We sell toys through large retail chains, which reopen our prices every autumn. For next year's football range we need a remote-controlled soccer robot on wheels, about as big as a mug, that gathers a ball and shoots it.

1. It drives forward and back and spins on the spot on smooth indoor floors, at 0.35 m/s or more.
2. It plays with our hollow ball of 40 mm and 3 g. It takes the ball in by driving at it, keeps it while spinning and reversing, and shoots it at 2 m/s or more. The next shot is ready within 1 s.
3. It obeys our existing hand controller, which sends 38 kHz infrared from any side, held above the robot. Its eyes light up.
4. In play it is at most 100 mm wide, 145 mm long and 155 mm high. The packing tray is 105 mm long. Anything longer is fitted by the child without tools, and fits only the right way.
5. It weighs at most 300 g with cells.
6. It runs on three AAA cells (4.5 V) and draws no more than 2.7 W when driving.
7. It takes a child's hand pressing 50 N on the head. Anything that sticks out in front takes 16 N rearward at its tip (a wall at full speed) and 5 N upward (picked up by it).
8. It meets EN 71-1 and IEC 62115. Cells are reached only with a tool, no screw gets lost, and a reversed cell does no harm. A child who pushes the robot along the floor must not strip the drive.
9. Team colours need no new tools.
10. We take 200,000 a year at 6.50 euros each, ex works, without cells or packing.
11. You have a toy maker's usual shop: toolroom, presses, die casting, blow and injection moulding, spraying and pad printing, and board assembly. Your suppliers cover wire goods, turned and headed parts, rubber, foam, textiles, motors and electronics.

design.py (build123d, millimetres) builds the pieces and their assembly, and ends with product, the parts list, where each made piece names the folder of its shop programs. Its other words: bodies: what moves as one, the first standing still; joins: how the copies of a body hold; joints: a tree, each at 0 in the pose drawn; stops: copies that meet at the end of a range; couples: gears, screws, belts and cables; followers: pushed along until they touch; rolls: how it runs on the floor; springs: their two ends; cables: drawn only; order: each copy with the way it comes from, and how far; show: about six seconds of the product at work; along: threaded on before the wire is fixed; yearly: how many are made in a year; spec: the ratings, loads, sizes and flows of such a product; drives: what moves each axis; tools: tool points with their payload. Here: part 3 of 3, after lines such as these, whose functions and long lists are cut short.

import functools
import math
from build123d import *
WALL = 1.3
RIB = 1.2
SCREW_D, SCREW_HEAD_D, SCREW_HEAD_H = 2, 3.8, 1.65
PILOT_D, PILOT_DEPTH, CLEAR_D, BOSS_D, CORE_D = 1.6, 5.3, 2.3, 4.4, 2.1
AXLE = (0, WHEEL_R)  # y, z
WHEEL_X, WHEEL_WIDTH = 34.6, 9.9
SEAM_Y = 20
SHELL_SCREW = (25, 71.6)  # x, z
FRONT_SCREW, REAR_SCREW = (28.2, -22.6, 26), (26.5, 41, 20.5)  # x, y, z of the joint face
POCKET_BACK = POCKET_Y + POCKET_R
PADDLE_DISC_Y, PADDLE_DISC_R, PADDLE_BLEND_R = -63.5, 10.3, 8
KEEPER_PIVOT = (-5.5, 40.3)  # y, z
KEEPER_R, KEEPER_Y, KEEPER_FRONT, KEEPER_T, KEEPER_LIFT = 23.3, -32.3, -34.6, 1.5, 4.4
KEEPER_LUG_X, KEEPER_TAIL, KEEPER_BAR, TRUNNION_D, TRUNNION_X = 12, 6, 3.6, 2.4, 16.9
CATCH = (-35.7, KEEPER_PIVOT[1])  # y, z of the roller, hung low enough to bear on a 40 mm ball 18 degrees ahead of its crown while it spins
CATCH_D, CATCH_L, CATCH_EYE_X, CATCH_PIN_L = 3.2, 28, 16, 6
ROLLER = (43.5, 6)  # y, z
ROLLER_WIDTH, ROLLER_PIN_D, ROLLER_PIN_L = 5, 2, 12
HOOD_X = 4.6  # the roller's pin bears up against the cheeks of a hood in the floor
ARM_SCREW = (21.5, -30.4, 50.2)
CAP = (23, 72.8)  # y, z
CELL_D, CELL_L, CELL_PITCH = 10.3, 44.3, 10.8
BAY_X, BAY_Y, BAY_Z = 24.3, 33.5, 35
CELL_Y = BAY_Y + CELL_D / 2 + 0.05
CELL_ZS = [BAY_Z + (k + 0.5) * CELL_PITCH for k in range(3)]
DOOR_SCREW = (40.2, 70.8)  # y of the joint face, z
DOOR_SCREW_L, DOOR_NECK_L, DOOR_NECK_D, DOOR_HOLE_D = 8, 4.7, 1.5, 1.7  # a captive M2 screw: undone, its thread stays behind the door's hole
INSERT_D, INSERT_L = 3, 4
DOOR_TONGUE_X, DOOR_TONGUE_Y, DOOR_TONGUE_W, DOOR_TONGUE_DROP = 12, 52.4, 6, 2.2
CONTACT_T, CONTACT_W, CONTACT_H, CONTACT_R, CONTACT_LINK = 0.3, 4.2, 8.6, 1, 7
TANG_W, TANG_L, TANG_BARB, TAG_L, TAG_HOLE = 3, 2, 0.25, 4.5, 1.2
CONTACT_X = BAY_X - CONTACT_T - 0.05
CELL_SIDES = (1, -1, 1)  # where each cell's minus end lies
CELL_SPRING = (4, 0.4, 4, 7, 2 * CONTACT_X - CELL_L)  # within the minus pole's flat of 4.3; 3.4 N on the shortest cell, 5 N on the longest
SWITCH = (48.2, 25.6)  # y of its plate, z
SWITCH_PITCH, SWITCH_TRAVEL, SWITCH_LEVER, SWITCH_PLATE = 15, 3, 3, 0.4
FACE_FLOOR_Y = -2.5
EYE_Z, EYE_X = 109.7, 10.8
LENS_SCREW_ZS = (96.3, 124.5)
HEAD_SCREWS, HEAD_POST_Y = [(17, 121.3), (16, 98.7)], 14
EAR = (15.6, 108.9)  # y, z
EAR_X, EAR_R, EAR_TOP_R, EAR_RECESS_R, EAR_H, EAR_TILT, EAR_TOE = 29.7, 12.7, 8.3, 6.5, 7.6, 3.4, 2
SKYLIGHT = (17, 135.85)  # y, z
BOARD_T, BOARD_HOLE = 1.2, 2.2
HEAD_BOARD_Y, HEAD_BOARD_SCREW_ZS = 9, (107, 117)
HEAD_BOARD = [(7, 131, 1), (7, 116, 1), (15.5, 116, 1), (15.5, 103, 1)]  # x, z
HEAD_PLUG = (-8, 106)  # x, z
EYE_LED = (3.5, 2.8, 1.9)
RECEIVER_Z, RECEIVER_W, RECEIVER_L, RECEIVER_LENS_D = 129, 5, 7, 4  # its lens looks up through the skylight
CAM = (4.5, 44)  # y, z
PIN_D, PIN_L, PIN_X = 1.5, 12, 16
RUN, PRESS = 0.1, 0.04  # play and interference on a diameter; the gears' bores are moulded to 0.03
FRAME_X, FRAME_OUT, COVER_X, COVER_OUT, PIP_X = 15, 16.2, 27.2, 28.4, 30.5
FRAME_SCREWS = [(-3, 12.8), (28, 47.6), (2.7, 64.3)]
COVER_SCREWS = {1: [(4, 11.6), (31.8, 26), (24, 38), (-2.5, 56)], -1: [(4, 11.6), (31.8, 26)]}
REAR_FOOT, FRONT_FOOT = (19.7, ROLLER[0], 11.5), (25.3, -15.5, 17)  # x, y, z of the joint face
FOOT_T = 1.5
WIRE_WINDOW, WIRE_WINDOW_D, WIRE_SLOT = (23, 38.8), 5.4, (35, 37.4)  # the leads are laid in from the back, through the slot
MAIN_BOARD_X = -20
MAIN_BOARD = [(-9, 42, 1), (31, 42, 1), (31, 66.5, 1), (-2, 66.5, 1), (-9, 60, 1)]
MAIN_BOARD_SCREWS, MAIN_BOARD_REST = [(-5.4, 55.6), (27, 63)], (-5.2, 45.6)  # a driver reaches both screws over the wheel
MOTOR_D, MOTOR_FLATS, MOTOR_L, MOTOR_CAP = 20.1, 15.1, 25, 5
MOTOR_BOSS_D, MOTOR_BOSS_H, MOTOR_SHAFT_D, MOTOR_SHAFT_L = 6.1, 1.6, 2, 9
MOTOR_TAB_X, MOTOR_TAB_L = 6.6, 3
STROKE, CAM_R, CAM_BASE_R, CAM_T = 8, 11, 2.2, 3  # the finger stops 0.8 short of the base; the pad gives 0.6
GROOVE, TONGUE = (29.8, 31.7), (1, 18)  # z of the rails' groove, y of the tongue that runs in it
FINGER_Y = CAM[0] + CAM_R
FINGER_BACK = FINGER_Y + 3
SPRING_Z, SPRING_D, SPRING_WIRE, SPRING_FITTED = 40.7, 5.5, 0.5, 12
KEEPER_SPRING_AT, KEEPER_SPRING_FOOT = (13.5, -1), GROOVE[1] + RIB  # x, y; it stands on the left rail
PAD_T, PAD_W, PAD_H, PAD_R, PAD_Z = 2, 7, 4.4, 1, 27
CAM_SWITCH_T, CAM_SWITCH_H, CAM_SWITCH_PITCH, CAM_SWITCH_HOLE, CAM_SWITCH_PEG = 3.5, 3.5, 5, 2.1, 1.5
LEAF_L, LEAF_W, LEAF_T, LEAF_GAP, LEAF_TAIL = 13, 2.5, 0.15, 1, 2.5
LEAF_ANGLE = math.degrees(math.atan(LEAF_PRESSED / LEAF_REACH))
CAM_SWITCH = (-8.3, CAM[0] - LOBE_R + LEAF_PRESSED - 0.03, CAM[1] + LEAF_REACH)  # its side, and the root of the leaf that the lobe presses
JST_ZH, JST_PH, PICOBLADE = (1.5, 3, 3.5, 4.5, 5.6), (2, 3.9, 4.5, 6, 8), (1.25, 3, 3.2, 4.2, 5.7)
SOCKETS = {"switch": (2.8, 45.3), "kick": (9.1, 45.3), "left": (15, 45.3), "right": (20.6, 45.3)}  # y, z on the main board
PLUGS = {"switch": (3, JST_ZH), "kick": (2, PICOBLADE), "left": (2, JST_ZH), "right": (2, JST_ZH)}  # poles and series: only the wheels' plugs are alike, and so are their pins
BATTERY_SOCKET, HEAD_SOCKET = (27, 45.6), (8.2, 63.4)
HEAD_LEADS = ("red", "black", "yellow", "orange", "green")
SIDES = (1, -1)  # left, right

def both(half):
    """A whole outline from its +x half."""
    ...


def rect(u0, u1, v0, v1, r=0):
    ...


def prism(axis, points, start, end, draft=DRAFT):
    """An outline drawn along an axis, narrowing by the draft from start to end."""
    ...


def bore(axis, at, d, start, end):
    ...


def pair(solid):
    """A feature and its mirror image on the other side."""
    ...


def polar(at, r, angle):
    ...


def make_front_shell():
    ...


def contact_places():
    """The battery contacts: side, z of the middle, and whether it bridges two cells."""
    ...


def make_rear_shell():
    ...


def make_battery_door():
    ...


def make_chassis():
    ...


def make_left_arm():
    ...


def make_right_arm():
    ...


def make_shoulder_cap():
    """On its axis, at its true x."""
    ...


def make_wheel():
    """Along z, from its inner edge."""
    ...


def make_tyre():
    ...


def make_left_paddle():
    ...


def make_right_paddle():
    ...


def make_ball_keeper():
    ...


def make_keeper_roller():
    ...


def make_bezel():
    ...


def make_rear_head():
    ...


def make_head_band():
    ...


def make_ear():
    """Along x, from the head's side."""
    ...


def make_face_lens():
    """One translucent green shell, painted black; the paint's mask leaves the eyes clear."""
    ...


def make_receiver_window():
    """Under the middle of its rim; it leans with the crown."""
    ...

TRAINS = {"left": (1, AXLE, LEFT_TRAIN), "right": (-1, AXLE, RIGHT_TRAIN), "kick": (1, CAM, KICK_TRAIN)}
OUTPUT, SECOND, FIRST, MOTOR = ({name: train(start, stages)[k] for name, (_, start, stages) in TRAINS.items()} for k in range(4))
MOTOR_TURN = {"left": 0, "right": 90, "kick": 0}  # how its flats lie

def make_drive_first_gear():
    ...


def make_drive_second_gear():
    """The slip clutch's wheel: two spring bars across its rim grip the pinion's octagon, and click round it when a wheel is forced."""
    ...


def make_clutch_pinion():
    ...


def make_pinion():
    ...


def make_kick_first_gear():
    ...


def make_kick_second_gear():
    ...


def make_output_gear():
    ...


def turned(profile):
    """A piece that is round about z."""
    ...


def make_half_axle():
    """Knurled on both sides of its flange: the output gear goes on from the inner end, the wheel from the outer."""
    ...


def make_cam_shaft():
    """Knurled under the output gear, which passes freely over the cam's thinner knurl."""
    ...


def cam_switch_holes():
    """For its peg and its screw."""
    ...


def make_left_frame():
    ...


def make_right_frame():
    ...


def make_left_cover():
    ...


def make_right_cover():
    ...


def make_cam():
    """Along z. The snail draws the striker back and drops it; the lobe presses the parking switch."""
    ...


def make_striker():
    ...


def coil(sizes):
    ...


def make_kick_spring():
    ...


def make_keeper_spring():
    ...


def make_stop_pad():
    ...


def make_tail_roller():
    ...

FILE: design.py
# ---------------------------------------------------------------- battery contacts and boards

def contact_plan(cells, tail):
    """A leg for each cell, which stands on the bay's floor; the barbs of its tang bite into the slot."""
    half, tang, mid = CONTACT_W / 2, TANG_W / 2, (cells - 1) * CELL_PITCH / 2
    foot = [(tang - 0.4, -tail), (tang, 0.6 - tail), (tang, -1.2), (tang + TANG_BARB, -0.45), (tang, -0.35), (tang, 0), (half, 0)]
    inner = [(mid - half, CONTACT_LINK, 0.3), *((mid - u, v) for u, v in reversed(foot))] if mid else []
    return both([*inner, *((mid + u, v) for u, v in foot), (mid + half, CONTACT_H, CONTACT_R)])


def contact(cells, tail):
    with BuildPart() as plate:
        add(prism("z", contact_plan(cells, tail), 0, CONTACT_T, 0))
        if tail > TANG_L:
            add(bore("z", (0, 1.3 - tail), TAG_HOLE, 0, CONTACT_T), mode=Mode.SUBTRACT)  # for the lead
    return plate.part


def make_cell_spring():
    return coil(CELL_SPRING)


def make_end_contact():
    return contact(1, TAG_L)


def make_bridge_contact():
    return contact(2, TANG_L)


def board(points, screws):
    with BuildPart() as laminate:
        add(prism("z", [(p[0], -p[1], *p[2:]) for p in points], 0, BOARD_T, 0))
        add([bore("z", (u, -v), BOARD_HOLE, 0, BOARD_T) for u, v in screws], mode=Mode.SUBTRACT)
    return laminate.part


def make_main_board():
    return board(MAIN_BOARD, MAIN_BOARD_SCREWS)


def make_head_board():
    return board(both(HEAD_BOARD), [(0, z) for z in HEAD_BOARD_SCREW_ZS])


# ---------------------------------------------------------------- bought parts

def make_motor():
    """130 size; the shaft leaves along +z."""
    with BuildPart() as motor:
        for step, start, end in ((0, 0, MOTOR_CAP - MOTOR_L), (1, MOTOR_CAP - MOTOR_L, -MOTOR_L)):  # can, end cap
            add(bore("z", (0, 0), MOTOR_D - step, start, end) & prism("z", rect(-15, 15, (step - MOTOR_FLATS) / 2, (MOTOR_FLATS - step) / 2), start, end, 0))
        fillet(motor.faces().sort_by(Axis.Z)[-1].edges(), 0.9)
        add(bore("z", (0, 0), MOTOR_BOSS_D, -MOTOR_L - MOTOR_BOSS_H, MOTOR_BOSS_H))
        add(bore("z", (0, 0), MOTOR_SHAFT_D + 0.04, -2.6, MOTOR_BOSS_H), mode=Mode.SUBTRACT)
        add(pair(prism("z", rect(MOTOR_TAB_X - 0.2, MOTOR_TAB_X + 0.2, -1, 1), -MOTOR_L, -MOTOR_L - MOTOR_TAB_L, 0)))
    return motor.part


def pin(d, start, end, lead=0.15):
    return turned([(0, start), (d / 2 - lead, start), (d / 2, start + lead), (d / 2, end - lead), (d / 2 - lead, end), (0, end)])


def make_motor_shaft():
    return pin(MOTOR_SHAFT_D, -2.5, MOTOR_SHAFT_L)


def make_gear_pin():
    return pin(PIN_D, 0, PIN_L)


def make_keeper_pin():
    return pin(PIN_D, 0, CATCH_PIN_L)


def make_roller_pin():
    return pin(ROLLER_PIN_D, 0, ROLLER_PIN_L, 0.2)


def pan_head(shank):
    """A screw with a cross recess, from its shank's r, z."""
    head = SCREW_HEAD_D / 2
    with BuildPart() as screw:
        add(turned([*shank, (head, 0), (head, 0.95), (head - 0.6, SCREW_HEAD_H), (0, SCREW_HEAD_H)]))
        slot = prism("y", both([(0.3, 0.5), (1.2, SCREW_HEAD_H + 0.1)]), -0.25, 0.25, 0)
        add([slot, slot.rotate(Axis.Z, 90)], mode=Mode.SUBTRACT)
    return screw.part


def make_screw(length):
    r = SCREW_D / 2
    return pan_head([(0, -length), (0.2, -length), (r, 1.6 - length), (r, 0)])


def make_door_screw():
    r, neck_r = SCREW_D / 2, DOOR_NECK_D / 2
    return pan_head([(0, -DOOR_SCREW_L), (r - 0.25, -DOOR_SCREW_L), (r, 0.25 - DOOR_SCREW_L), (r, -DOOR_NECK_L), (neck_r, -DOOR_NECK_L), (neck_r, 0)])


def make_door_insert():
    return turned(rect(SCREW_D / 2, INSERT_D / 2, -INSERT_L, 0))


def make_cell():
    r, top = CELL_D / 2, CELL_L - 1.2
    return turned([(0, 0), (r - 0.4, 0), (r, 0.5), (r, top - 0.5), (r - 0.4, top), (1.85, top), (1.85, CELL_L), (0, CELL_L)])


def make_cam_switch():
    """Leaf switch, from the root of its first leaf; the leaves leave along -y."""
    peg_at, screw_at = ((y - CAM_SWITCH[1], z - CAM_SWITCH[2]) for y, z in cam_switch_holes())
    with BuildPart() as base:
        add(prism("z", rect(-LEAF_GAP - 1.2, screw_at[0] + 2, 0, CAM_SWITCH_H, 0.4), 0, CAM_SWITCH_T, 0))
        add(bore("z", peg_at, CAM_SWITCH_PEG, 0, -1.5))
        add(bore("z", screw_at, CAM_SWITCH_HOLE, 0, CAM_SWITCH_T), mode=Mode.SUBTRACT)
        with Locations(*[(-k * LEAF_GAP, CAM_SWITCH_H + LEAF_TAIL / 2, CAM_SWITCH_T / 2) for k in range(2)]):
            Box(0.3, LEAF_TAIL, 1.6)
        add(bore("z", (0, 0), 2 * LEAF_GAP + 0.7, 0.4, CAM_SWITCH_T - 0.4), mode=Mode.SUBTRACT)
    return base.part


def make_cam_switch_leaves():
    """Both leaves as one piece that swings about their root"""
    low, high = (CAM_SWITCH_T - LEAF_W) / 2, (CAM_SWITCH_T + LEAF_W) / 2
    with BuildPart() as leaves:
        add(bore("z", (0, 0), 2 * LEAF_GAP + 0.6, low, high))
        add([prism("z", rect(-k * LEAF_GAP - LEAF_T, -k * LEAF_GAP, -LEAF_L, 0), low, high, 0).rotate(Axis.Z, -LEAF_ANGLE) for k in range(2)])
    return leaves.part


def make_power_switch():
    """Slide switch with ears; its plate lies under z = 0."""
    reach = (SWITCH_LEVER + SWITCH_TRAVEL) / 2
    with BuildPart() as switch:
        add([prism("z", rect(-9.75, 9.75, -2.85, 2.85, 1), -SWITCH_PLATE, 0, 0), prism("z", rect(-5.4, 5.4, -2.85, 2.85), -5, 0, 0)])
        add(pair(bore("z", (SWITCH_PITCH / 2, 0), CLEAR_D, -1, 0)), mode=Mode.SUBTRACT)
        add(prism("z", rect(-reach, reach, -SWITCH_LEVER / 2 - 0.05, SWITCH_LEVER / 2 + 0.05), -2, 0, 0), mode=Mode.SUBTRACT)
        with Locations(*[(k * SWITCH_TRAVEL, 0, -6.25) for k in (-1, 0, 1)]):
            Box(0.4, 1.6, 2.5)
    return switch.part


def make_power_switch_lever():
    with BuildPart() as lever:
        add(prism("z", rect(-SWITCH_LEVER / 2, SWITCH_LEVER / 2, -SWITCH_LEVER / 2, SWITCH_LEVER / 2), -2, 7, 0))
    return lever.part


def make_eye_led():
    """Its solder side lies at z = 0, and it shines toward -z."""
    length, width, high = EYE_LED
    with BuildPart() as led:
        add(prism("z", rect(-length / 2, length / 2, -width / 2, width / 2), -high, 0, 0))
    return led.part


def make_infrared_receiver():
    """On its leads, which stand on the board; the lens looks toward -y."""
    lens = SKYLIGHT[0] - HEAD_BOARD_Y - BOARD_T
    low, high = lens - RECEIVER_L / 2, lens + RECEIVER_L / 2
    with BuildPart() as receiver:
        add(prism("z", rect(-RECEIVER_W / 2, RECEIVER_W / 2, -1, 2.2), low, high, 0))
        add(bore("y", (0, lens), RECEIVER_LENS_D, 0, -2.6))
        add([prism("z", rect(x - 0.3, x + 0.3, 0, 0.5), 0, low + 0.2, 0) for x in (-1.8, 0, 1.8)])
    return receiver.part


def plug_plan(poles, series, grow=0):
    """The plug's body with its key."""
    pitch, over, depth, _, _ = series
    half, side = ((poles - 1) * pitch + over) / 2 - 0.5, depth / 2 - 0.5
    return both([(0.6, side + 0.5), (0.6, side + grow), (half + grow, side + grow), (half + grow, -side - grow)])


def make_socket(poles, series):
    pitch, over, depth, high, _ = series
    half = ((poles - 1) * pitch + over) / 2
    with BuildPart() as socket:
        add(prism("z", rect(-half, half, -depth / 2, depth / 2), 0, high, 0))
        add(prism("z", plug_plan(poles, series), 1, high, 0), mode=Mode.SUBTRACT)
    return socket.part


def make_plug(poles, series):
    with BuildPart() as plug:
        add(prism("z", plug_plan(poles, series, PRESS / 2), 1, series[4], 0))
    return plug.part


# ---------------------------------------------------------------- places

def facing(at, way):
    """The place of a piece whose z points that way."""
    return Plane(at, z_dir=way).location


def on_axis(side, x, at, angle=0):
    """The place of a round piece whose z runs outward on that side."""
    return Plane((side * x, *at), x_dir=(0, *polar((0, 0), 1, angle)), z_dir=(side, 0, 0)).location


def in_train(name, shaft, x=0):
    return on_axis(TRAINS[name][0], x, *shaft[name])


def motor_place(name):
    return on_axis(TRAINS[name][0], FRAME_X, MOTOR[name][0], MOTOR_TURN[name])


def ear_place(side):
    return Location((side * EAR_X, *EAR)) * Rot(0, 0, side * EAR_TOE) * Rot(0, side * EAR_TILT, 0) * Rot(0, 0, 90 - 90 * side)


def contact_place(side, z):
    return Plane((side * (CONTACT_X + CONTACT_T), BAY_Y, z), x_dir=(0, 0, side), z_dir=(-side, 0, 0)).location


def on_main_board(at):
    return on_axis(-1, BOARD_T - MAIN_BOARD_X, at)


def on_back(x, y, z):
    """The place of a part whose z points to the rear."""
    return Plane((x, y, z), x_dir=(1, 0, 0), z_dir=(0, 1, 0)).location


CAM_SWITCH_PLACE = on_axis(1, CAM_SWITCH[0], CAM_SWITCH[1:])
HEAD_PLUG_PLACE = on_back(HEAD_PLUG[0], HEAD_BOARD_Y + BOARD_T, HEAD_PLUG[1])
UP, DOWN, FRONT, BACK, LEFT, RIGHT = (0, 0, 1), (0, 0, -1), (0, -1, 0), (0, 1, 0), (1, 0, 0), (-1, 0, 0)

if __name__ == "__main__":
    wheel, tyre, cap, ear, cell, keeper_pin = make_wheel(), make_tyre(), make_shoulder_cap(), make_ear(), make_cell(), make_keeper_pin()
    motor, motor_shaft, pinion, gear_pin, half_axle = make_motor(), make_motor_shaft(), make_pinion(), make_gear_pin(), make_half_axle()
    first_gear, second_gear, clutch_pinion, output_gear = make_drive_first_gear(), make_drive_second_gear(), make_clutch_pinion(), make_output_gear()
    end_contact, bridge_contact, cell_spring, eye_led = make_end_contact(), make_bridge_contact(), make_cell_spring(), make_eye_led()
    short_screw, screw, long_screw = make_screw(5), make_screw(6), make_screw(22)
    socket, plug, head_socket, head_plug = make_socket(*PLUGS["left"]), make_plug(*PLUGS["left"]), make_socket(len(HEAD_LEADS), JST_ZH), make_plug(len(HEAD_LEADS), JST_ZH)
    assembly = Compound(children=[
        Location() * make_chassis(),  # Chassis-1
        Location() * make_front_shell(),  # Front shell-1
        Location() * make_rear_shell(),  # Rear shell-1
        Location() * make_battery_door(),  # Battery door-1
        Location() * make_left_arm(),  # Left arm-1
        Location() * make_right_arm(),  # Right arm-1
        *[Location((0, *CAP), (0, 0, 90 - 90 * side)) * cap for side in SIDES],  # Shoulder cap
        *[on_axis(side, WHEEL_X, AXLE) * wheel for side in SIDES],  # Wheel
        *[on_axis(side, WHEEL_X, AXLE) * tyre for side in SIDES],  # Tyre
        Location() * make_left_paddle(),  # Left paddle-1
        Location() * make_right_paddle(),  # Right paddle-1
        Location() * make_ball_keeper(),  # Ball keeper-1
        on_axis(1, 0, CATCH) * make_keeper_roller(),  # Keeper roller-1
        *[on_axis(side, CATCH_EYE_X - CATCH_PIN_L, CATCH) * keeper_pin for side in SIDES],  # Keeper pin
        Location() * make_bezel(),  # Bezel-1
        Location() * make_rear_head(),  # Rear head-1
        Location() * make_head_band(),  # Head band-1
        *[ear_place(side) * ear for side in SIDES],  # Ear
        Location() * make_face_lens(),  # Face lens-1
        Location((0, *SKYLIGHT)) * make_receiver_window(),  # Receiver window-1
        Location() * make_left_frame(),  # Left frame-1
        Location() * make_right_frame(),  # Right frame-1
        Location() * make_left_cover(),  # Left cover-1
        Location() * make_right_cover(),  # Right cover-1
        *[motor_place(name) * motor for name in TRAINS],  # Motor
        *[motor_place(name) * motor_shaft for name in TRAINS],  # Motor shaft
        *[in_train(name, MOTOR) * pinion for name in TRAINS],  # Pinion
        *[in_train(name, FIRST) * first_gear for name in ("left", "right")],  # Drive first gear
        *[in_train(name, SECOND) * second_gear for name in ("left", "right")],  # Drive second gear
        *[in_train(name, SECOND) * clutch_pinion for name in ("left", "right")],  # Clutch pinion
        in_train("kick", FIRST) * make_kick_first_gear(),  # Kick first gear-1
        in_train("kick", SECOND) * make_kick_second_gear(),  # Kick second gear-1
        *[in_train(name, OUTPUT) * output_gear for name in TRAINS],  # Output gear
        *[in_train(name, shaft, PIN_X) * gear_pin for name in TRAINS for shaft in (FIRST, SECOND)],  # Gear pin
        *[on_axis(side, 0, AXLE) * half_axle for side in SIDES],  # Half axle
        on_axis(1, 0, CAM) * make_cam_shaft(),  # Cam shaft-1
        on_axis(1, 0, CAM) * make_cam(),  # Cam-1
        Location() * make_striker(),  # Striker-1
        on_back(0, FINGER_BACK, SPRING_Z) * make_kick_spring(),  # Kick spring-1
        Location((*KEEPER_SPRING_AT, KEEPER_SPRING_FOOT)) * make_keeper_spring(),  # Keeper spring-1
        on_back(0, FINGER_Y - STROKE - PAD_T, PAD_Z) * make_stop_pad(),  # Stop pad-1
        CAM_SWITCH_PLACE * make_cam_switch(),  # Cam switch-1
        CAM_SWITCH_PLACE * make_cam_switch_leaves(),  # Cam switch leaves-1
        on_axis(1, 0, ROLLER) * make_tail_roller(),  # Tail roller-1
        on_axis(1, -ROLLER_PIN_L / 2, ROLLER) * make_roller_pin(),  # Roller pin-1
        *[contact_place(side, z) * end_contact for side, z, bridges in contact_places() if not bridges],  # End contact
        *[contact_place(side, z) * bridge_contact for side, z, bridges in contact_places() if bridges],  # Bridge contact
        *[on_axis(-side, -CONTACT_X, (CELL_Y, z)) * cell_spring for side, z in zip(CELL_SIDES, CELL_ZS)],  # Cell spring
        *[on_axis(-side, CONTACT_X - CELL_L, (CELL_Y, z)) * cell for side, z in zip(CELL_SIDES, CELL_ZS)],  # Cell
        on_back(0, *SWITCH) * make_power_switch(),  # Power switch-1
        on_back(SWITCH_TRAVEL / 2, *SWITCH) * make_power_switch_lever(),  # Power switch lever-1
        on_axis(-1, -MAIN_BOARD_X, (0, 0)) * make_main_board(),  # Main board-1
        on_back(0, HEAD_BOARD_Y, 0) * make_head_board(),  # Head board-1
        *[on_main_board(SOCKETS[name]) * socket for name in ("left", "right")],  # Socket
        *[on_main_board(SOCKETS[name]) * plug for name in ("left", "right")],  # Plug
        on_main_board(SOCKETS["kick"]) * make_socket(*PLUGS["kick"]),  # Kick socket-1
        on_main_board(SOCKETS["kick"]) * make_plug(*PLUGS["kick"]),  # Kick plug-1
        on_main_board(SOCKETS["switch"]) * make_socket(*PLUGS["switch"]),  # Parking socket-1
        on_main_board(SOCKETS["switch"]) * make_plug(*PLUGS["switch"]),  # Parking plug-1
        on_main_board(BATTERY_SOCKET) * make_socket(2, JST_PH),  # Battery socket-1
        on_main_board(BATTERY_SOCKET) * make_plug(2, JST_PH),  # Battery plug-1
        *[place * head_socket for place in (on_main_board(HEAD_SOCKET), HEAD_PLUG_PLACE)],  # Head socket
        *[place * head_plug for place in (on_main_board(HEAD_SOCKET), HEAD_PLUG_PLACE)],  # Head plug
        *[on_back(side * EYE_X, HEAD_BOARD_Y, EYE_Z) * eye_led for side in SIDES],  # Eye LED
        on_back(0, HEAD_BOARD_Y + BOARD_T, RECEIVER_Z) * make_infrared_receiver(),  # Infrared receiver-1
        *[facing((-FRAME_OUT, *at), RIGHT) * long_screw for at in FRAME_SCREWS],  # Frame screw
        on_axis(1, CAM_SWITCH[0] + CAM_SWITCH_T, cam_switch_holes()[1]) * make_screw(8),  # Cam switch screw-1
        *[on_axis(side, COVER_OUT, at) * screw for side in SIDES for at in COVER_SCREWS[side]],  # Cover screw
        *[on_main_board(at) * screw for at in MAIN_BOARD_SCREWS],  # Main board screw
        *[facing((side * x, y, z + FOOT_T), UP) * screw for x, y, z in (FRONT_FOOT, REAR_FOOT) for side in SIDES],  # Foot screw
        *[facing((side * x, y, z - WALL), DOWN) * screw for x, y, z in (FRONT_SCREW, REAR_SCREW) for side in SIDES],  # Chassis screw
        *[facing((side * ARM_SCREW[0], ARM_SCREW[1], ARM_SCREW[2] - WALL), DOWN) * screw for side in SIDES],  # Arm screw
        *[on_back(side * SHELL_SCREW[0], SEAM_Y + 1 + WALL, SHELL_SCREW[1]) * screw for side in SIDES],  # Shell screw
        *[facing((side * SWITCH_PITCH / 2, SWITCH[0] - SWITCH_PLATE, SWITCH[1]), FRONT) * short_screw for side in SIDES],  # Switch screw
        on_back(0, *DOOR_SCREW) * make_door_insert(),  # Door insert-1
        on_back(0, DOOR_SCREW[0] + DOOR_NECK_L, DOOR_SCREW[1]) * make_door_screw(),  # Door screw-1
        *[on_back(0, FACE_FLOOR_Y + RIB, z) * screw for z in LENS_SCREW_ZS],  # Lens screw
        *[on_back(0, HEAD_BOARD_Y + BOARD_T, z) * screw for z in HEAD_BOARD_SCREW_ZS],  # Head board screw
        *[on_back(side * x, HEAD_POST_Y + WALL, z) * screw for x, z in HEAD_SCREWS for side in SIDES],  # Head screw
    ])


# ---------------------------------------------------------------- product

WHITE, RED, GREEN, GREY, NATURAL = "#f2f2ef plastic", "#b3151b plastic", "#b4dc28 plastic", "#8d9094 plastic", "#ece8dc plastic"
DRIVEN = {"left": "left wheel", "right": "right wheel", "kick": "kick cam"}
GEARS = {name: [f"Output gear-{k}", *(f"Kick {stage} gear-1" if name == "kick" else f"Drive {stage} gear-{k}" for stage in ("second", "first")), f"Pinion-{k}"] for k, name in enumerate(TRAINS, 1)}
PINIONS = {name: [GEARS[name][1] if name == "kick" else f"Clutch pinion-{k}", *GEARS[name][2:]] for k, name in enumerate(TRAINS, 1)}
SHAFTS = {name: [DRIVEN[name], f"{name} second gear", f"{name} first gear", f"{name} motor"] for name in TRAINS}
SPRUNG = ["End contact-1", "Bridge contact-1", "Bridge contact-2"]
MAIN_SOCKETS = ["Socket-1", "Socket-2", "Kick socket-1", "Parking socket-1", "Battery socket-1", "Head socket-1"]
MAIN_PLUGS = ["Plug-1", "Plug-2", "Kick plug-1", "Parking plug-1", "Battery plug-1", "Head plug-1"]
MOTOR_NAME = "brushed DC motor 130 with PTC in its end cap, 4.5 V, 9400 rpm, stall 2.7 mNm at 0.75 A"
CAM_SWITCH_NAME = "leaf switch, normally open, leaves 13 long, 0.5 A"
POWER_SWITCH_NAME = "slide switch with ears, holes 15 apart, 3 A"


def made(material, finish, *names, **more):
    return {name: {"folder": name.lower().replace(" ", "_"), "material": material, "finish": finish, **more} for name in names}


def bought(what, *names, **more):
    return {name: {"bought": what, **more} for name in names}


def copies(name, last, first=1):
    return [f"{name}-{k}" for k in range(first, last + 1)]


def put(names, way=None, travel=60):
    names = [names] if isinstance(names, str) else names
    return {"put": names, "from": list(way), "travel": travel} if way else {"put": names}


def group(name, *steps):
    return {"group": name, "steps": list(steps)}


def hinge(name, at, x=0, **more):
    return {"name": name, "type": "hinge", "on": "body", "moves": name, "at": [x, *at], "axis": [1, 0, 0], **more}


def slide(name, at, way, span, **more):
    return {"name": name, "type": "slide", "on": "body", "moves": name, "at": list(at), "axis": list(way), "range": span, **more}


def lead(colour, d, start, points, end):
    """A wire through its points, leaving and arriving along the ways given."""
    path = [Vector(p) for p in points]
    ways = [Vector(start), *(((b - a).normalized() + (c - b).normalized()).normalized() for a, b, c in zip(path, path[1:], path[2:])), Vector(end)]
    return {"d": d, "finish": f"{colour} rubber", "through": [["body", list(p), list(way)] for p, way in zip(path, ways)]}


def pole(place, k, poles, series):
    """Where a wire enters a plug."""
    return (place * Location(((k - (poles - 1) / 2) * series[0], 0, series[4]))).position


def motor_tab(name, k):
    return (motor_place(name) * Location(((2 * k - 1) * MOTOR_TAB_X, 0, 1 - MOTOR_L - MOTOR_TAB_L))).position


def gearbox_lead(socket, k, start, points):
    """From a part in the gearbox through the window to its plug."""
    slot = list(SOCKETS).index(socket)
    y, z = polar(WIRE_WINDOW, 1.6, 157.5 + (45 * slot + 22.5) * (1 - 2 * k) + 22.5)
    poles, series = PLUGS[socket]
    end = pole(on_main_board(SOCKETS[socket]), k * (poles - 1), poles, series)
    return lead(("red", "black")[k], 0.8, start, [*points, (-FRAME_X - 0.5, y, z), (-19, y, z), (-23, max(end.Y, y - 3), max(z, end.Z - 5.4)), (end.X - 0.6, end.Y, end.Z - 5.4), (end.X - 3.3, end.Y, end.Z - 2.7), end], LEFT)

def gearbox_leads():
    switch = [(CAM_SWITCH_PLACE * Location((-k * LEAF_GAP, CAM_SWITCH_H + LEAF_TAIL - 1 + 0.7 * k, CAM_SWITCH_T / 2))).position for k in range(2)]
    return [
        gearbox_lead("switch", 0, RIGHT, [switch[0], (-10.4, 4.6, 59), (-11, 9, 58.6), (-11.2, 11, 53), (-11.4, 18.4, 42)]),
        gearbox_lead("switch", 1, RIGHT, [switch[1], (-12, 3.6, 59.6), (-13.6, 9, 59), (-13.8, 11, 53), (-12.6, 13.5, 46), (-11.4, 18, 39)]),
        gearbox_lead("kick", 0, DOWN, [motor_tab("kick", 0), (-12.4, 15.5, 52), (-12.4, 21.2, 44)]),
        gearbox_lead("kick", 1, DOWN, [motor_tab("kick", 1), (-12, 24, 51), (-11, 22.6, 43)]),
        gearbox_lead("left", 0, UP, [motor_tab("left", 0), (-11.5, 7.5, 22.4), (-11.5, 16, 24), (-11.5, 20.8, 28.5), (-11.5, 22, 35.5)]),
        gearbox_lead("left", 1, UP, [motor_tab("left", 1), (-12.6, 18.6, 24), (-12.6, 21.4, 28.5), (-12.4, 22.8, 33.8)]),
        gearbox_lead("right", 0, FRONT, [motor_tab("right", 1), (12, 24, 29.5), (8, 22.6, 33), (-4, 23.2, 35), (-11, 24.6, 39)]),
        gearbox_lead("right", 1, FRONT, [motor_tab("right", 0), (12, 23.4, 17), (12, 22.2, 26), (8, 21.4, 32), (-4, 23, 33.6), (-11, 24.6, 37.6)]),
    ]


def battery_leads():
    minus, plus = ((contact_place(side, z) * Location((0, 1.3 - TAG_L, CONTACT_T / 2))).position for side, z, bridges in contact_places() if not bridges)
    poles = [pole(on_main_board(BATTERY_SOCKET), k, 2, JST_PH) for k in range(2)]
    back, z = SWITCH[0] - 6.8, SWITCH[1]
    up = lambda end, x: [(x, 33.5, 32.8), (x - 2.4, 30.2, 37), (end.X - 3.2, end.Y, end.Z - 3.2), end]
    return [
        lead("red", 0.9, RIGHT, [plus, (-27.6, 31, 58.5), (-27.6, 33, 50), (-27.4, 36, 36), (-23, 39.5, 31), (-8, 40.6, 30.4), (0, back, z)], DOWN),
        lead("red", 0.9, UP, [(SWITCH_TRAVEL, back, z), (-1, 41.8, 31), (-18, 41.5, 31.2), (-25.5, 38.5, 32), *up(poles[0], -29.4)], LEFT),
        lead("black", 0.9, LEFT, [minus, (27.6, 31, 37.4), (26.5, 35.5, 32.4), (20, 39.6, 31.2), (0, 43, 30.6), (-18, 42.8, 30.4), (-27, 39, 31), *up(poles[1], -30.4)], LEFT),
    ]


def head_leads():
    leads = []
    for k, colour in enumerate(HEAD_LEADS):
        top, end = (pole(place, k, len(HEAD_LEADS), JST_ZH) for place in (HEAD_PLUG_PLACE, on_main_board(HEAD_SOCKET)))
        leads.append(lead(colour, 0.7, BACK, [top, (top.X, top.Y + 4, top.Z - 4), (-6, end.Y + 7, 86), (-7, end.Y + 5, 77), (-14, end.Y, 70.8), (-21, end.Y, 68.2), (end.X - 0.5, end.Y, end.Z + 4.8), (end.X - 2.9, end.Y, end.Z + 2.4), end], LEFT))
    return leads


def motor_group(k):
    way = LEFT if k != 2 else RIGHT
    return group(f"motor {k}", put([f"Motor-{k}", f"Motor shaft-{k}"]), put(f"Pinion-{k}", way, 15))


product = {
    "name": "Soccer robot",
    "yearly": 200000,
    "pieces": {
        **made("ABS", WHITE, "Chassis", "Front shell", "Rear shell", "Battery door", "Bezel", "Rear head", "Ear"),
        **made("ABS", RED, "Left arm", "Right arm", "Shoulder cap", "Wheel", "Head band"),
        **made("TPE", RED, "Tyre"),
        **made("PC", "#101214 paint", "Face lens"),
        **made("PC", GREEN, "Receiver window"),
        **made("ABS", GREY, "Left frame", "Right frame", "Left cover", "Right cover"),
        **made("acetal (POM)", WHITE, "Ball keeper", "Keeper roller", "Striker", "Left paddle", "Right paddle"),
        **made("acetal (POM)", NATURAL, "Pinion", "Drive first gear", "Drive second gear", "Clutch pinion", "Kick first gear", "Kick second gear", "Output gear", "Cam", "Tail roller"),
        **made("cold-heading steel C10C", "nickel", "Half axle", "Cam shaft"),
        **made("spring steel", "steel", "Kick spring", "Keeper spring"),
        **made("spring steel", "nickel", "Cell spring"),
        **made("rubber NR", "black rubber", "Stop pad"),
        **made("steel DC01", "nickel", "End contact", "Bridge contact"),
        **made("FR4", "green plastic", "Main board", "Head board"),
        **bought(MOTOR_NAME, "Motor", material="steel", finish="zinc steel", grams=16.6),
        **bought(MOTOR_NAME, "Motor shaft", material="steel", finish="steel", grams=0.3),
        **bought(CAM_SWITCH_NAME, "Cam switch", material="PBT-GF30", finish="black plastic", grams=0.2),
        **bought(CAM_SWITCH_NAME, "Cam switch leaves", material="phosphor bronze", finish="brass", grams=0.1),
        **bought(POWER_SWITCH_NAME, "Power switch", material="steel", finish="nickel", grams=0.9),
        **bought(POWER_SWITCH_NAME, "Power switch lever", material="PA6", finish="black plastic"),
        **bought("JST ZH header, 2 poles, 1 A", "Socket", material="PA6", finish=NATURAL),
        **bought("JST ZH plug, 2 poles, 1 A", "Plug", material="PA6", finish=NATURAL),
        **bought("Molex PicoBlade header, 2 poles, 1 A", "Kick socket", material="PA6", finish=NATURAL),
        **bought("Molex PicoBlade plug, 2 poles, 1 A", "Kick plug", material="PA6", finish=NATURAL),
        **bought("JST ZH header, 3 poles, 1 A", "Parking socket", material="PA6", finish=NATURAL),
        **bought("JST ZH plug, 3 poles, 1 A", "Parking plug", material="PA6", finish=NATURAL),
        **bought("JST ZH header, 5 poles, 1 A", "Head socket", material="PA6", finish=NATURAL),
        **bought("JST ZH plug, 5 poles, 1 A", "Head plug", material="PA6", finish=NATURAL),
        **bought("JST PH header, 2 poles, 2 A", "Battery socket", material="PA6", finish=NATURAL),
        **bought("JST PH plug, 2 poles, 2 A", "Battery plug", material="PA6", finish=NATURAL),
        **bought("yellow-green LED, surface mounted, 3.5x2.8", "Eye LED", material="PA6", finish=WHITE),
        **bought("infrared receiver, 38 kHz, 2.5 to 5.5 V", "Infrared receiver", material="PC", finish="black plastic"),
        **bought("CELL AAA", "Cell", grams=11),
        **bought(f"ISO2338 {PIN_D}x{PIN_L}", "Gear pin"),
        **bought(f"ISO2338 {ROLLER_PIN_D}x{ROLLER_PIN_L}", "Roller pin"),
        **bought(f"ISO2338 {PIN_D}x{CATCH_PIN_L}", "Keeper pin"),
        **bought(f"INSERT M2x{INSERT_L}", "Door insert"),
        **bought(f"captive pan head screw M2x{DOOR_SCREW_L}, cross recess", "Door screw", material="steel", finish="nickel",
                 threads=[{"male": True, "d": SCREW_D, "pitch": 0.4, "from": [0, 0, -DOOR_NECK_L], "to": [0, 0, -DOOR_SCREW_L]}]),
        **bought("TAPPING 2x22", "Frame screw"),
        **bought("TAPPING 2x8", "Cam switch screw"),
        **bought("TAPPING 2x5", "Switch screw"),
        **bought("TAPPING 2x6", *(f"{name} screw" for name in ("Cover", "Main board", "Foot", "Chassis", "Arm", "Shell", "Lens", "Head board", "Head"))),
    },
    "bodies": {
        "body": ["Chassis-1"],
        **{DRIVEN[name]: [f"Wheel-{k}", f"Tyre-{k}", f"Half axle-{k}", f"Output gear-{k}"] for k, name in ((1, "left"), (2, "right"))},
        "kick cam": ["Cam-1", "Cam shaft-1", "Output gear-3"],
        **{SHAFTS[name][k]: sorted({GEARS[name][k], PINIONS[name][k - 1]}) for name in TRAINS for k in (1, 2)},
        **{f"{name} motor": [f"Motor shaft-{k}", f"Pinion-{k}"] for k, name in enumerate(TRAINS, 1)},
        "striker": ["Striker-1"],
        "keeper": ["Ball keeper-1", *copies("Keeper pin", 2)],
        "keeper roller": ["Keeper roller-1"],
        "tail roller": ["Tail roller-1"],
        "cam switch": ["Cam switch leaves-1"],
        "power switch": ["Power switch lever-1"],
    },
    "joins": [
        *([f"Tyre-{k}", f"Wheel-{k}", "press"] for k in (1, 2)),  # drawn as moulded; stretched on, the tread stands 0.2 further out
        *([f"{name}-{k}", f"Half axle-{k}", "press"] for k in (1, 2) for name in ("Wheel", "Output gear")),
        ["Output gear-3", "Cam shaft-1", "press"],
        ["Cam-1", "Cam shaft-1", "press"],
        *([f"Pinion-{k}", f"Motor shaft-{k}", "press"] for k in (1, 2, 3)),
        *([name, "Ball keeper-1", "press"] for name in copies("Keeper pin", 2)),
        ["Door insert-1", "Rear shell-1", "press"],
        ["Stop pad-1", "Left frame-1", "glue"],
        *([name, "Rear shell-1", "press"] for name in copies("End contact", 2) + copies("Bridge contact", 2)),
        *([f"Cell spring-{k}", plate, "solder"] for k, plate in enumerate(SPRUNG, 1)),
        ["Left paddle-1", "Front shell-1", "snap"],
        ["Right paddle-1", "Front shell-1", "snap"],
        ["Receiver window-1", "Rear head-1", "glue"],
        *([name, "Main board-1", "solder"] for name in MAIN_SOCKETS),
        *([name, "Head board-1", "solder"] for name in ["Head socket-2", *copies("Eye LED", 2), "Infrared receiver-1"]),
        *([*mates, "press"] for mates in [*zip(MAIN_PLUGS, MAIN_SOCKETS), ("Head plug-2", "Head socket-2")]),
    ],
    "joints": [
        *(hinge(SHAFTS[name][k], shaft[name][0], TRAINS[name][0] * FRAME_OUT) for name in TRAINS for k, shaft in enumerate((OUTPUT, SECOND, FIRST, MOTOR))),
        hinge("tail roller", ROLLER),
        hinge("keeper", KEEPER_PIVOT, axis=list(RIGHT), range=[0, KEEPER_LIFT], holds_by="load"),
        hinge("keeper roller", CATCH, on="keeper"),
        slide("striker", (0, sum(TONGUE) / 2, sum(GROOVE) / 2), FRONT, [-0.4, STROKE]),
        hinge("cam switch", CAM_SWITCH[1:], CAM_SWITCH[0] + CAM_SWITCH_T / 2, range=[-3, LEAF_ANGLE]),
        slide("power switch", (0, *SWITCH), RIGHT, [0, SWITCH_TRAVEL], holds_by=["Power switch-1", "Power switch lever-1"]),
    ],
    "stops": [
        {"joint": "striker", "at": STROKE, "between": ["Striker-1", "Stop pad-1"]},
        {"joint": "striker", "at": -0.4, "between": ["Striker-1", "Left frame-1"]},
        {"joint": "keeper", "at": 0, "between": ["Ball keeper-1", "Left frame-1"]},
        {"joint": "keeper", "at": KEEPER_LIFT, "between": ["Keeper roller-1", "Front shell-1"]},
    ],
    "couples": [{"follows": SHAFTS[name][k + 1], "drive": SHAFTS[name][k], "ratio": -wheel_teeth / pinion_teeth, "between": [PINIONS[name][k], GEARS[name][k]]}
                for name in TRAINS for k, (wheel_teeth, pinion_teeth, _) in enumerate(TRAINS[name][2])],
    "followers": [{"joint": "striker", "between": ["Striker-1", "Cam-1"], "toward": 1},
                  {"joint": "cam switch", "between": ["Cam switch leaves-1", "Cam-1"], "toward": 1}],
    "springs": [{"copy": "Kick spring-1", "from": ["striker", [0, FINGER_BACK, SPRING_Z]], "to": ["body", [0, FINGER_BACK + SPRING_FITTED, SPRING_Z]]},
                {"copy": "Keeper spring-1", "from": ["body", [*KEEPER_SPRING_AT, KEEPER_SPRING_FOOT]], "to": ["keeper", [*KEEPER_SPRING_AT, KEEPER_PIVOT[1] - KEEPER_T]]}],
    "rolls": {"along": list(FRONT), "wheels": [["left wheel", "Tyre-1"], ["right wheel", "Tyre-2"], ["tail roller", "Tail roller-1"]]},
    "drives": [  # with the drop in cells, bridge and PTC, and 0.9 efficiency a stage
        *({"joint": DRIVEN[name], "by": [f"Motor-{k}", f"Motor shaft-{k}"], "rated": 0.02, "peak": 0.075, "speed": 920} for k, name in ((1, "left"), (2, "right"))),
        {"joint": "kick cam", "by": ["Motor-3", "Motor shaft-3"], "rated": 0.035, "peak": 0.13, "speed": 510},
    ],
    "tools": [{"on": "Striker-1", "at": [0, POCKET_BACK, 20], "payload_kg": 0.003}],  # one ball of 40 mm
    # Motor rail: three AAA cells, 4.5 V, 0.6 A running and 1.7 A with all motors stalled, as the cells sag; through the power switch (red leads) to the
    # main board's battery socket, and there through a MOSFET that blocks reversed cells and a resettable fuse. The power switch cuts every drive.
    # A suppressor diode holds this rail under 7.5 V when the robot is pushed by hand and its motors generate.
    # Logic rail, 4 mA: from the motor rail through a Schottky diode and 33 ohm, held under 5.4 V by a zener; its 220 uF bridge 40 ms of motor inrush.
    # Left and right motor: a DRV8837 each (1.8 A from 0 to 11 V, logic from 1.8 V), 0.75 A at stall until their PTCs cut in, a pair of leads each through the gearbox's window.
    # Kick motor: a MOSFET with a flyback diode, a pair of leads on a PicoBlade plug. Cam switch: an input of the ATtiny, a pair of leads on the outer poles of the parking plug.
    # Head board: logic plus, minus and the output of the infrared receiver, motor plus and the return of the eyes' LEDs (22 mA), five leads through the neck.
    # A drop of hot-melt glue, not drawn, relieves each lead at its solder joint
    "cables": [*battery_leads(), *gearbox_leads(), *head_leads()],
    "order": [
        *(motor_group(k) for k in (1, 2, 3)),
        group("cam shaft", put("Cam shaft-1"), put("Output gear-3", RIGHT)),
        *(group(f"axle {k}", put(f"Half axle-{k}"), put(f"Output gear-{k}", way, 30)) for k, way in ((1, RIGHT), (2, LEFT))),
        *(group(f"clutch {k}", put(f"Drive second gear-{k}"), put(f"Clutch pinion-{k}", way, 10)) for k, way in ((1, LEFT), (2, RIGHT))),
        group("keeper", put("Ball keeper-1"), put("Keeper roller-1", FRONT, 10), put("Keeper pin-1", LEFT, 15), put("Keeper pin-2", RIGHT, 15), put("Keeper spring-1", DOWN, 10)),
        *(group(f"contact {k}", put(plate), put(f"Cell spring-{k}", (-side, 0, 0), 10)) for k, (plate, side) in enumerate(zip(SPRUNG, CELL_SIDES), 1)),
        group("striker", put("Striker-1"), put("Kick spring-1", BACK, 20)),
        group("right frame", put("Right frame-1"), put("@motor 2", LEFT), put(["Cam switch-1", "Cam switch leaves-1"], LEFT), put("Cam switch screw-1", LEFT)),
        group("main board", put("Main board-1"), put(MAIN_SOCKETS, RIGHT, 10)),
        group("gearbox",
              put("Left frame-1"), put(copies("Gear pin", 2) + copies("Gear pin", 6, 5), LEFT, 30), put("@motor 1", RIGHT), put("@motor 3", RIGHT),
              put(["Drive first gear-1", "Kick first gear-1"], LEFT, 30), put("@clutch 1", LEFT, 30), put("Kick second gear-1", LEFT, 30), put("@axle 1", LEFT), put("@cam shaft", LEFT),
              put("Left cover-1", LEFT, 40), put(copies("Cover screw", 4), LEFT, 20),
              put("Stop pad-1", RIGHT), put("Cam-1", RIGHT), put("@striker", RIGHT), {"put": ["@keeper"], "path": [[KEEPER_LUG_X + 0.4 - FRAME_X, 0, 0], [0, -3.5, 0], [0, 0, 2], [0, -30, 0]]}, put("@right frame", RIGHT), put(copies("Frame screw", 3), RIGHT, 40),
              put(copies("Gear pin", 4, 3), RIGHT, 30), put("Drive first gear-2", RIGHT, 30), put("@clutch 2", RIGHT, 30), put("@axle 2", RIGHT), put("Right cover-1", RIGHT, 40), put(copies("Cover screw", 6, 5), RIGHT, 20),
              put("@main board", RIGHT, 30), put(copies("Main board screw", 2), RIGHT, 30), put(MAIN_PLUGS, RIGHT, 20)),
        group("front", put("Front shell-1"), put(["Left arm-1", "Right arm-1"], UP), put(copies("Arm screw", 2), DOWN)),
        group("rear", put("Rear shell-1"), put("Door insert-1", BACK, 20), *(put(name, BACK, 30) for name in ("@contact 1", "@contact 2", "@contact 3", "End contact-2")),
              put(["Power switch-1", "Power switch lever-1"], FRONT), put(copies("Switch screw", 2), FRONT), put(copies("Shoulder cap", 2), FRONT)),
        group("head board", put("Head board-1"), put(copies("Eye LED", 2), FRONT, 10), put("Head socket-2", BACK, 10), put("Infrared receiver-1", BACK, 10)),
        group("face", put("Face lens-1"), put("Bezel-1", BACK, 40), put(copies("Lens screw", 2), BACK, 30), put("@head board", BACK, 20), put(copies("Head board screw", 2), BACK, 20),
              put("Head band-1", BACK, 40)),
        group("rear head", put("Rear head-1"), put("Receiver window-1", UP, 10), *(put(f"Ear-{k}", (side * math.tan(math.radians(EAR_TOE)), -1, 0), 30) for k, side in enumerate(SIDES, 1))),
        *(group(f"wheel {k}", put(f"Wheel-{k}"), put(f"Tyre-{k}", way, 20)) for k, way in ((1, RIGHT), (2, LEFT))),
        put("Chassis-1"), put("Tail roller-1", DOWN, 20), {"put": ["Roller pin-1"], "path": [[ROLLER_PIN_L / 2 + HOOD_X + 0.1, 0, 0], [0, 0, 60]]},
        put("@gearbox", UP, 80), put(copies("Foot screw", 4), UP, 70),
        # The battery plug, listed with the gearbox, hangs on the rear shell's leads and goes in while that shell is held beside the chassis
        put("@rear", BACK, 80), put("@front", FRONT, 80), put(copies("Shell screw", 2), BACK, 40), put(copies("Chassis screw", 4), DOWN, 40),
        put("@face", FRONT), put("Head plug-2", BACK, 10), put("@rear head", BACK), put(copies("Head screw", 4), BACK, 40),
        # Each wheel is pressed on with the other side on the anvil: the force runs from axle to axle, past the gears
        put("@wheel 1", LEFT, 20), put("@wheel 2", RIGHT, 20),
        # The door's screw is driven once through the door's narrow hole, and stays in the door from then on
        put(copies("Cell", 3), BACK, 30), {"put": ["Battery door-1"], "path": [[0, 0, DOOR_TONGUE_DROP + 0.3], [0, 30, 0]]}, put("Door screw-1", BACK, 20),
        put(["Left paddle-1", "Right paddle-1"], FRONT, 20),
    ],
    "show": [
        {"light": True, "seconds": 0.5},
        {"move": {"roll": 120}, "seconds": 1.5},
        {"move": {"keeper": KEEPER_LIFT}, "seconds": 0.3},
        {"move": {"keeper": 0}, "seconds": 0.3},
        {"move": {"kick cam": 360}, "seconds": 2, "steady": True},
        {"move": {"roll": 0}, "seconds": 1.5},
    ],
    "spec": {
        "size": [89, None, 138],
        "grams": 227,
        "work": [{"drive": "kick cam", "by": "motor", "out": "striker", "travel": STROKE, "rated": 35}],
        "loads": [{"on": "Left paddle-1", "newtons": 16, "way": list(BACK), "at": [43, PADDLE_DISC_Y - PADDLE_DISC_R + 1, 25]},  # into a wall at full speed
                  {"on": "Right paddle-1", "newtons": 5, "way": list(UP), "at": [-43, PADDLE_DISC_Y - PADDLE_DISC_R + 1, 25]},  # picked up by one paddle, twice over
                  {"on": "Rear head-1", "newtons": 50, "way": list(DOWN), "at": [0, 26, 134]}],  # a child's hand
        "volts": 4.5,
        "watts": 2.7,
    },
}
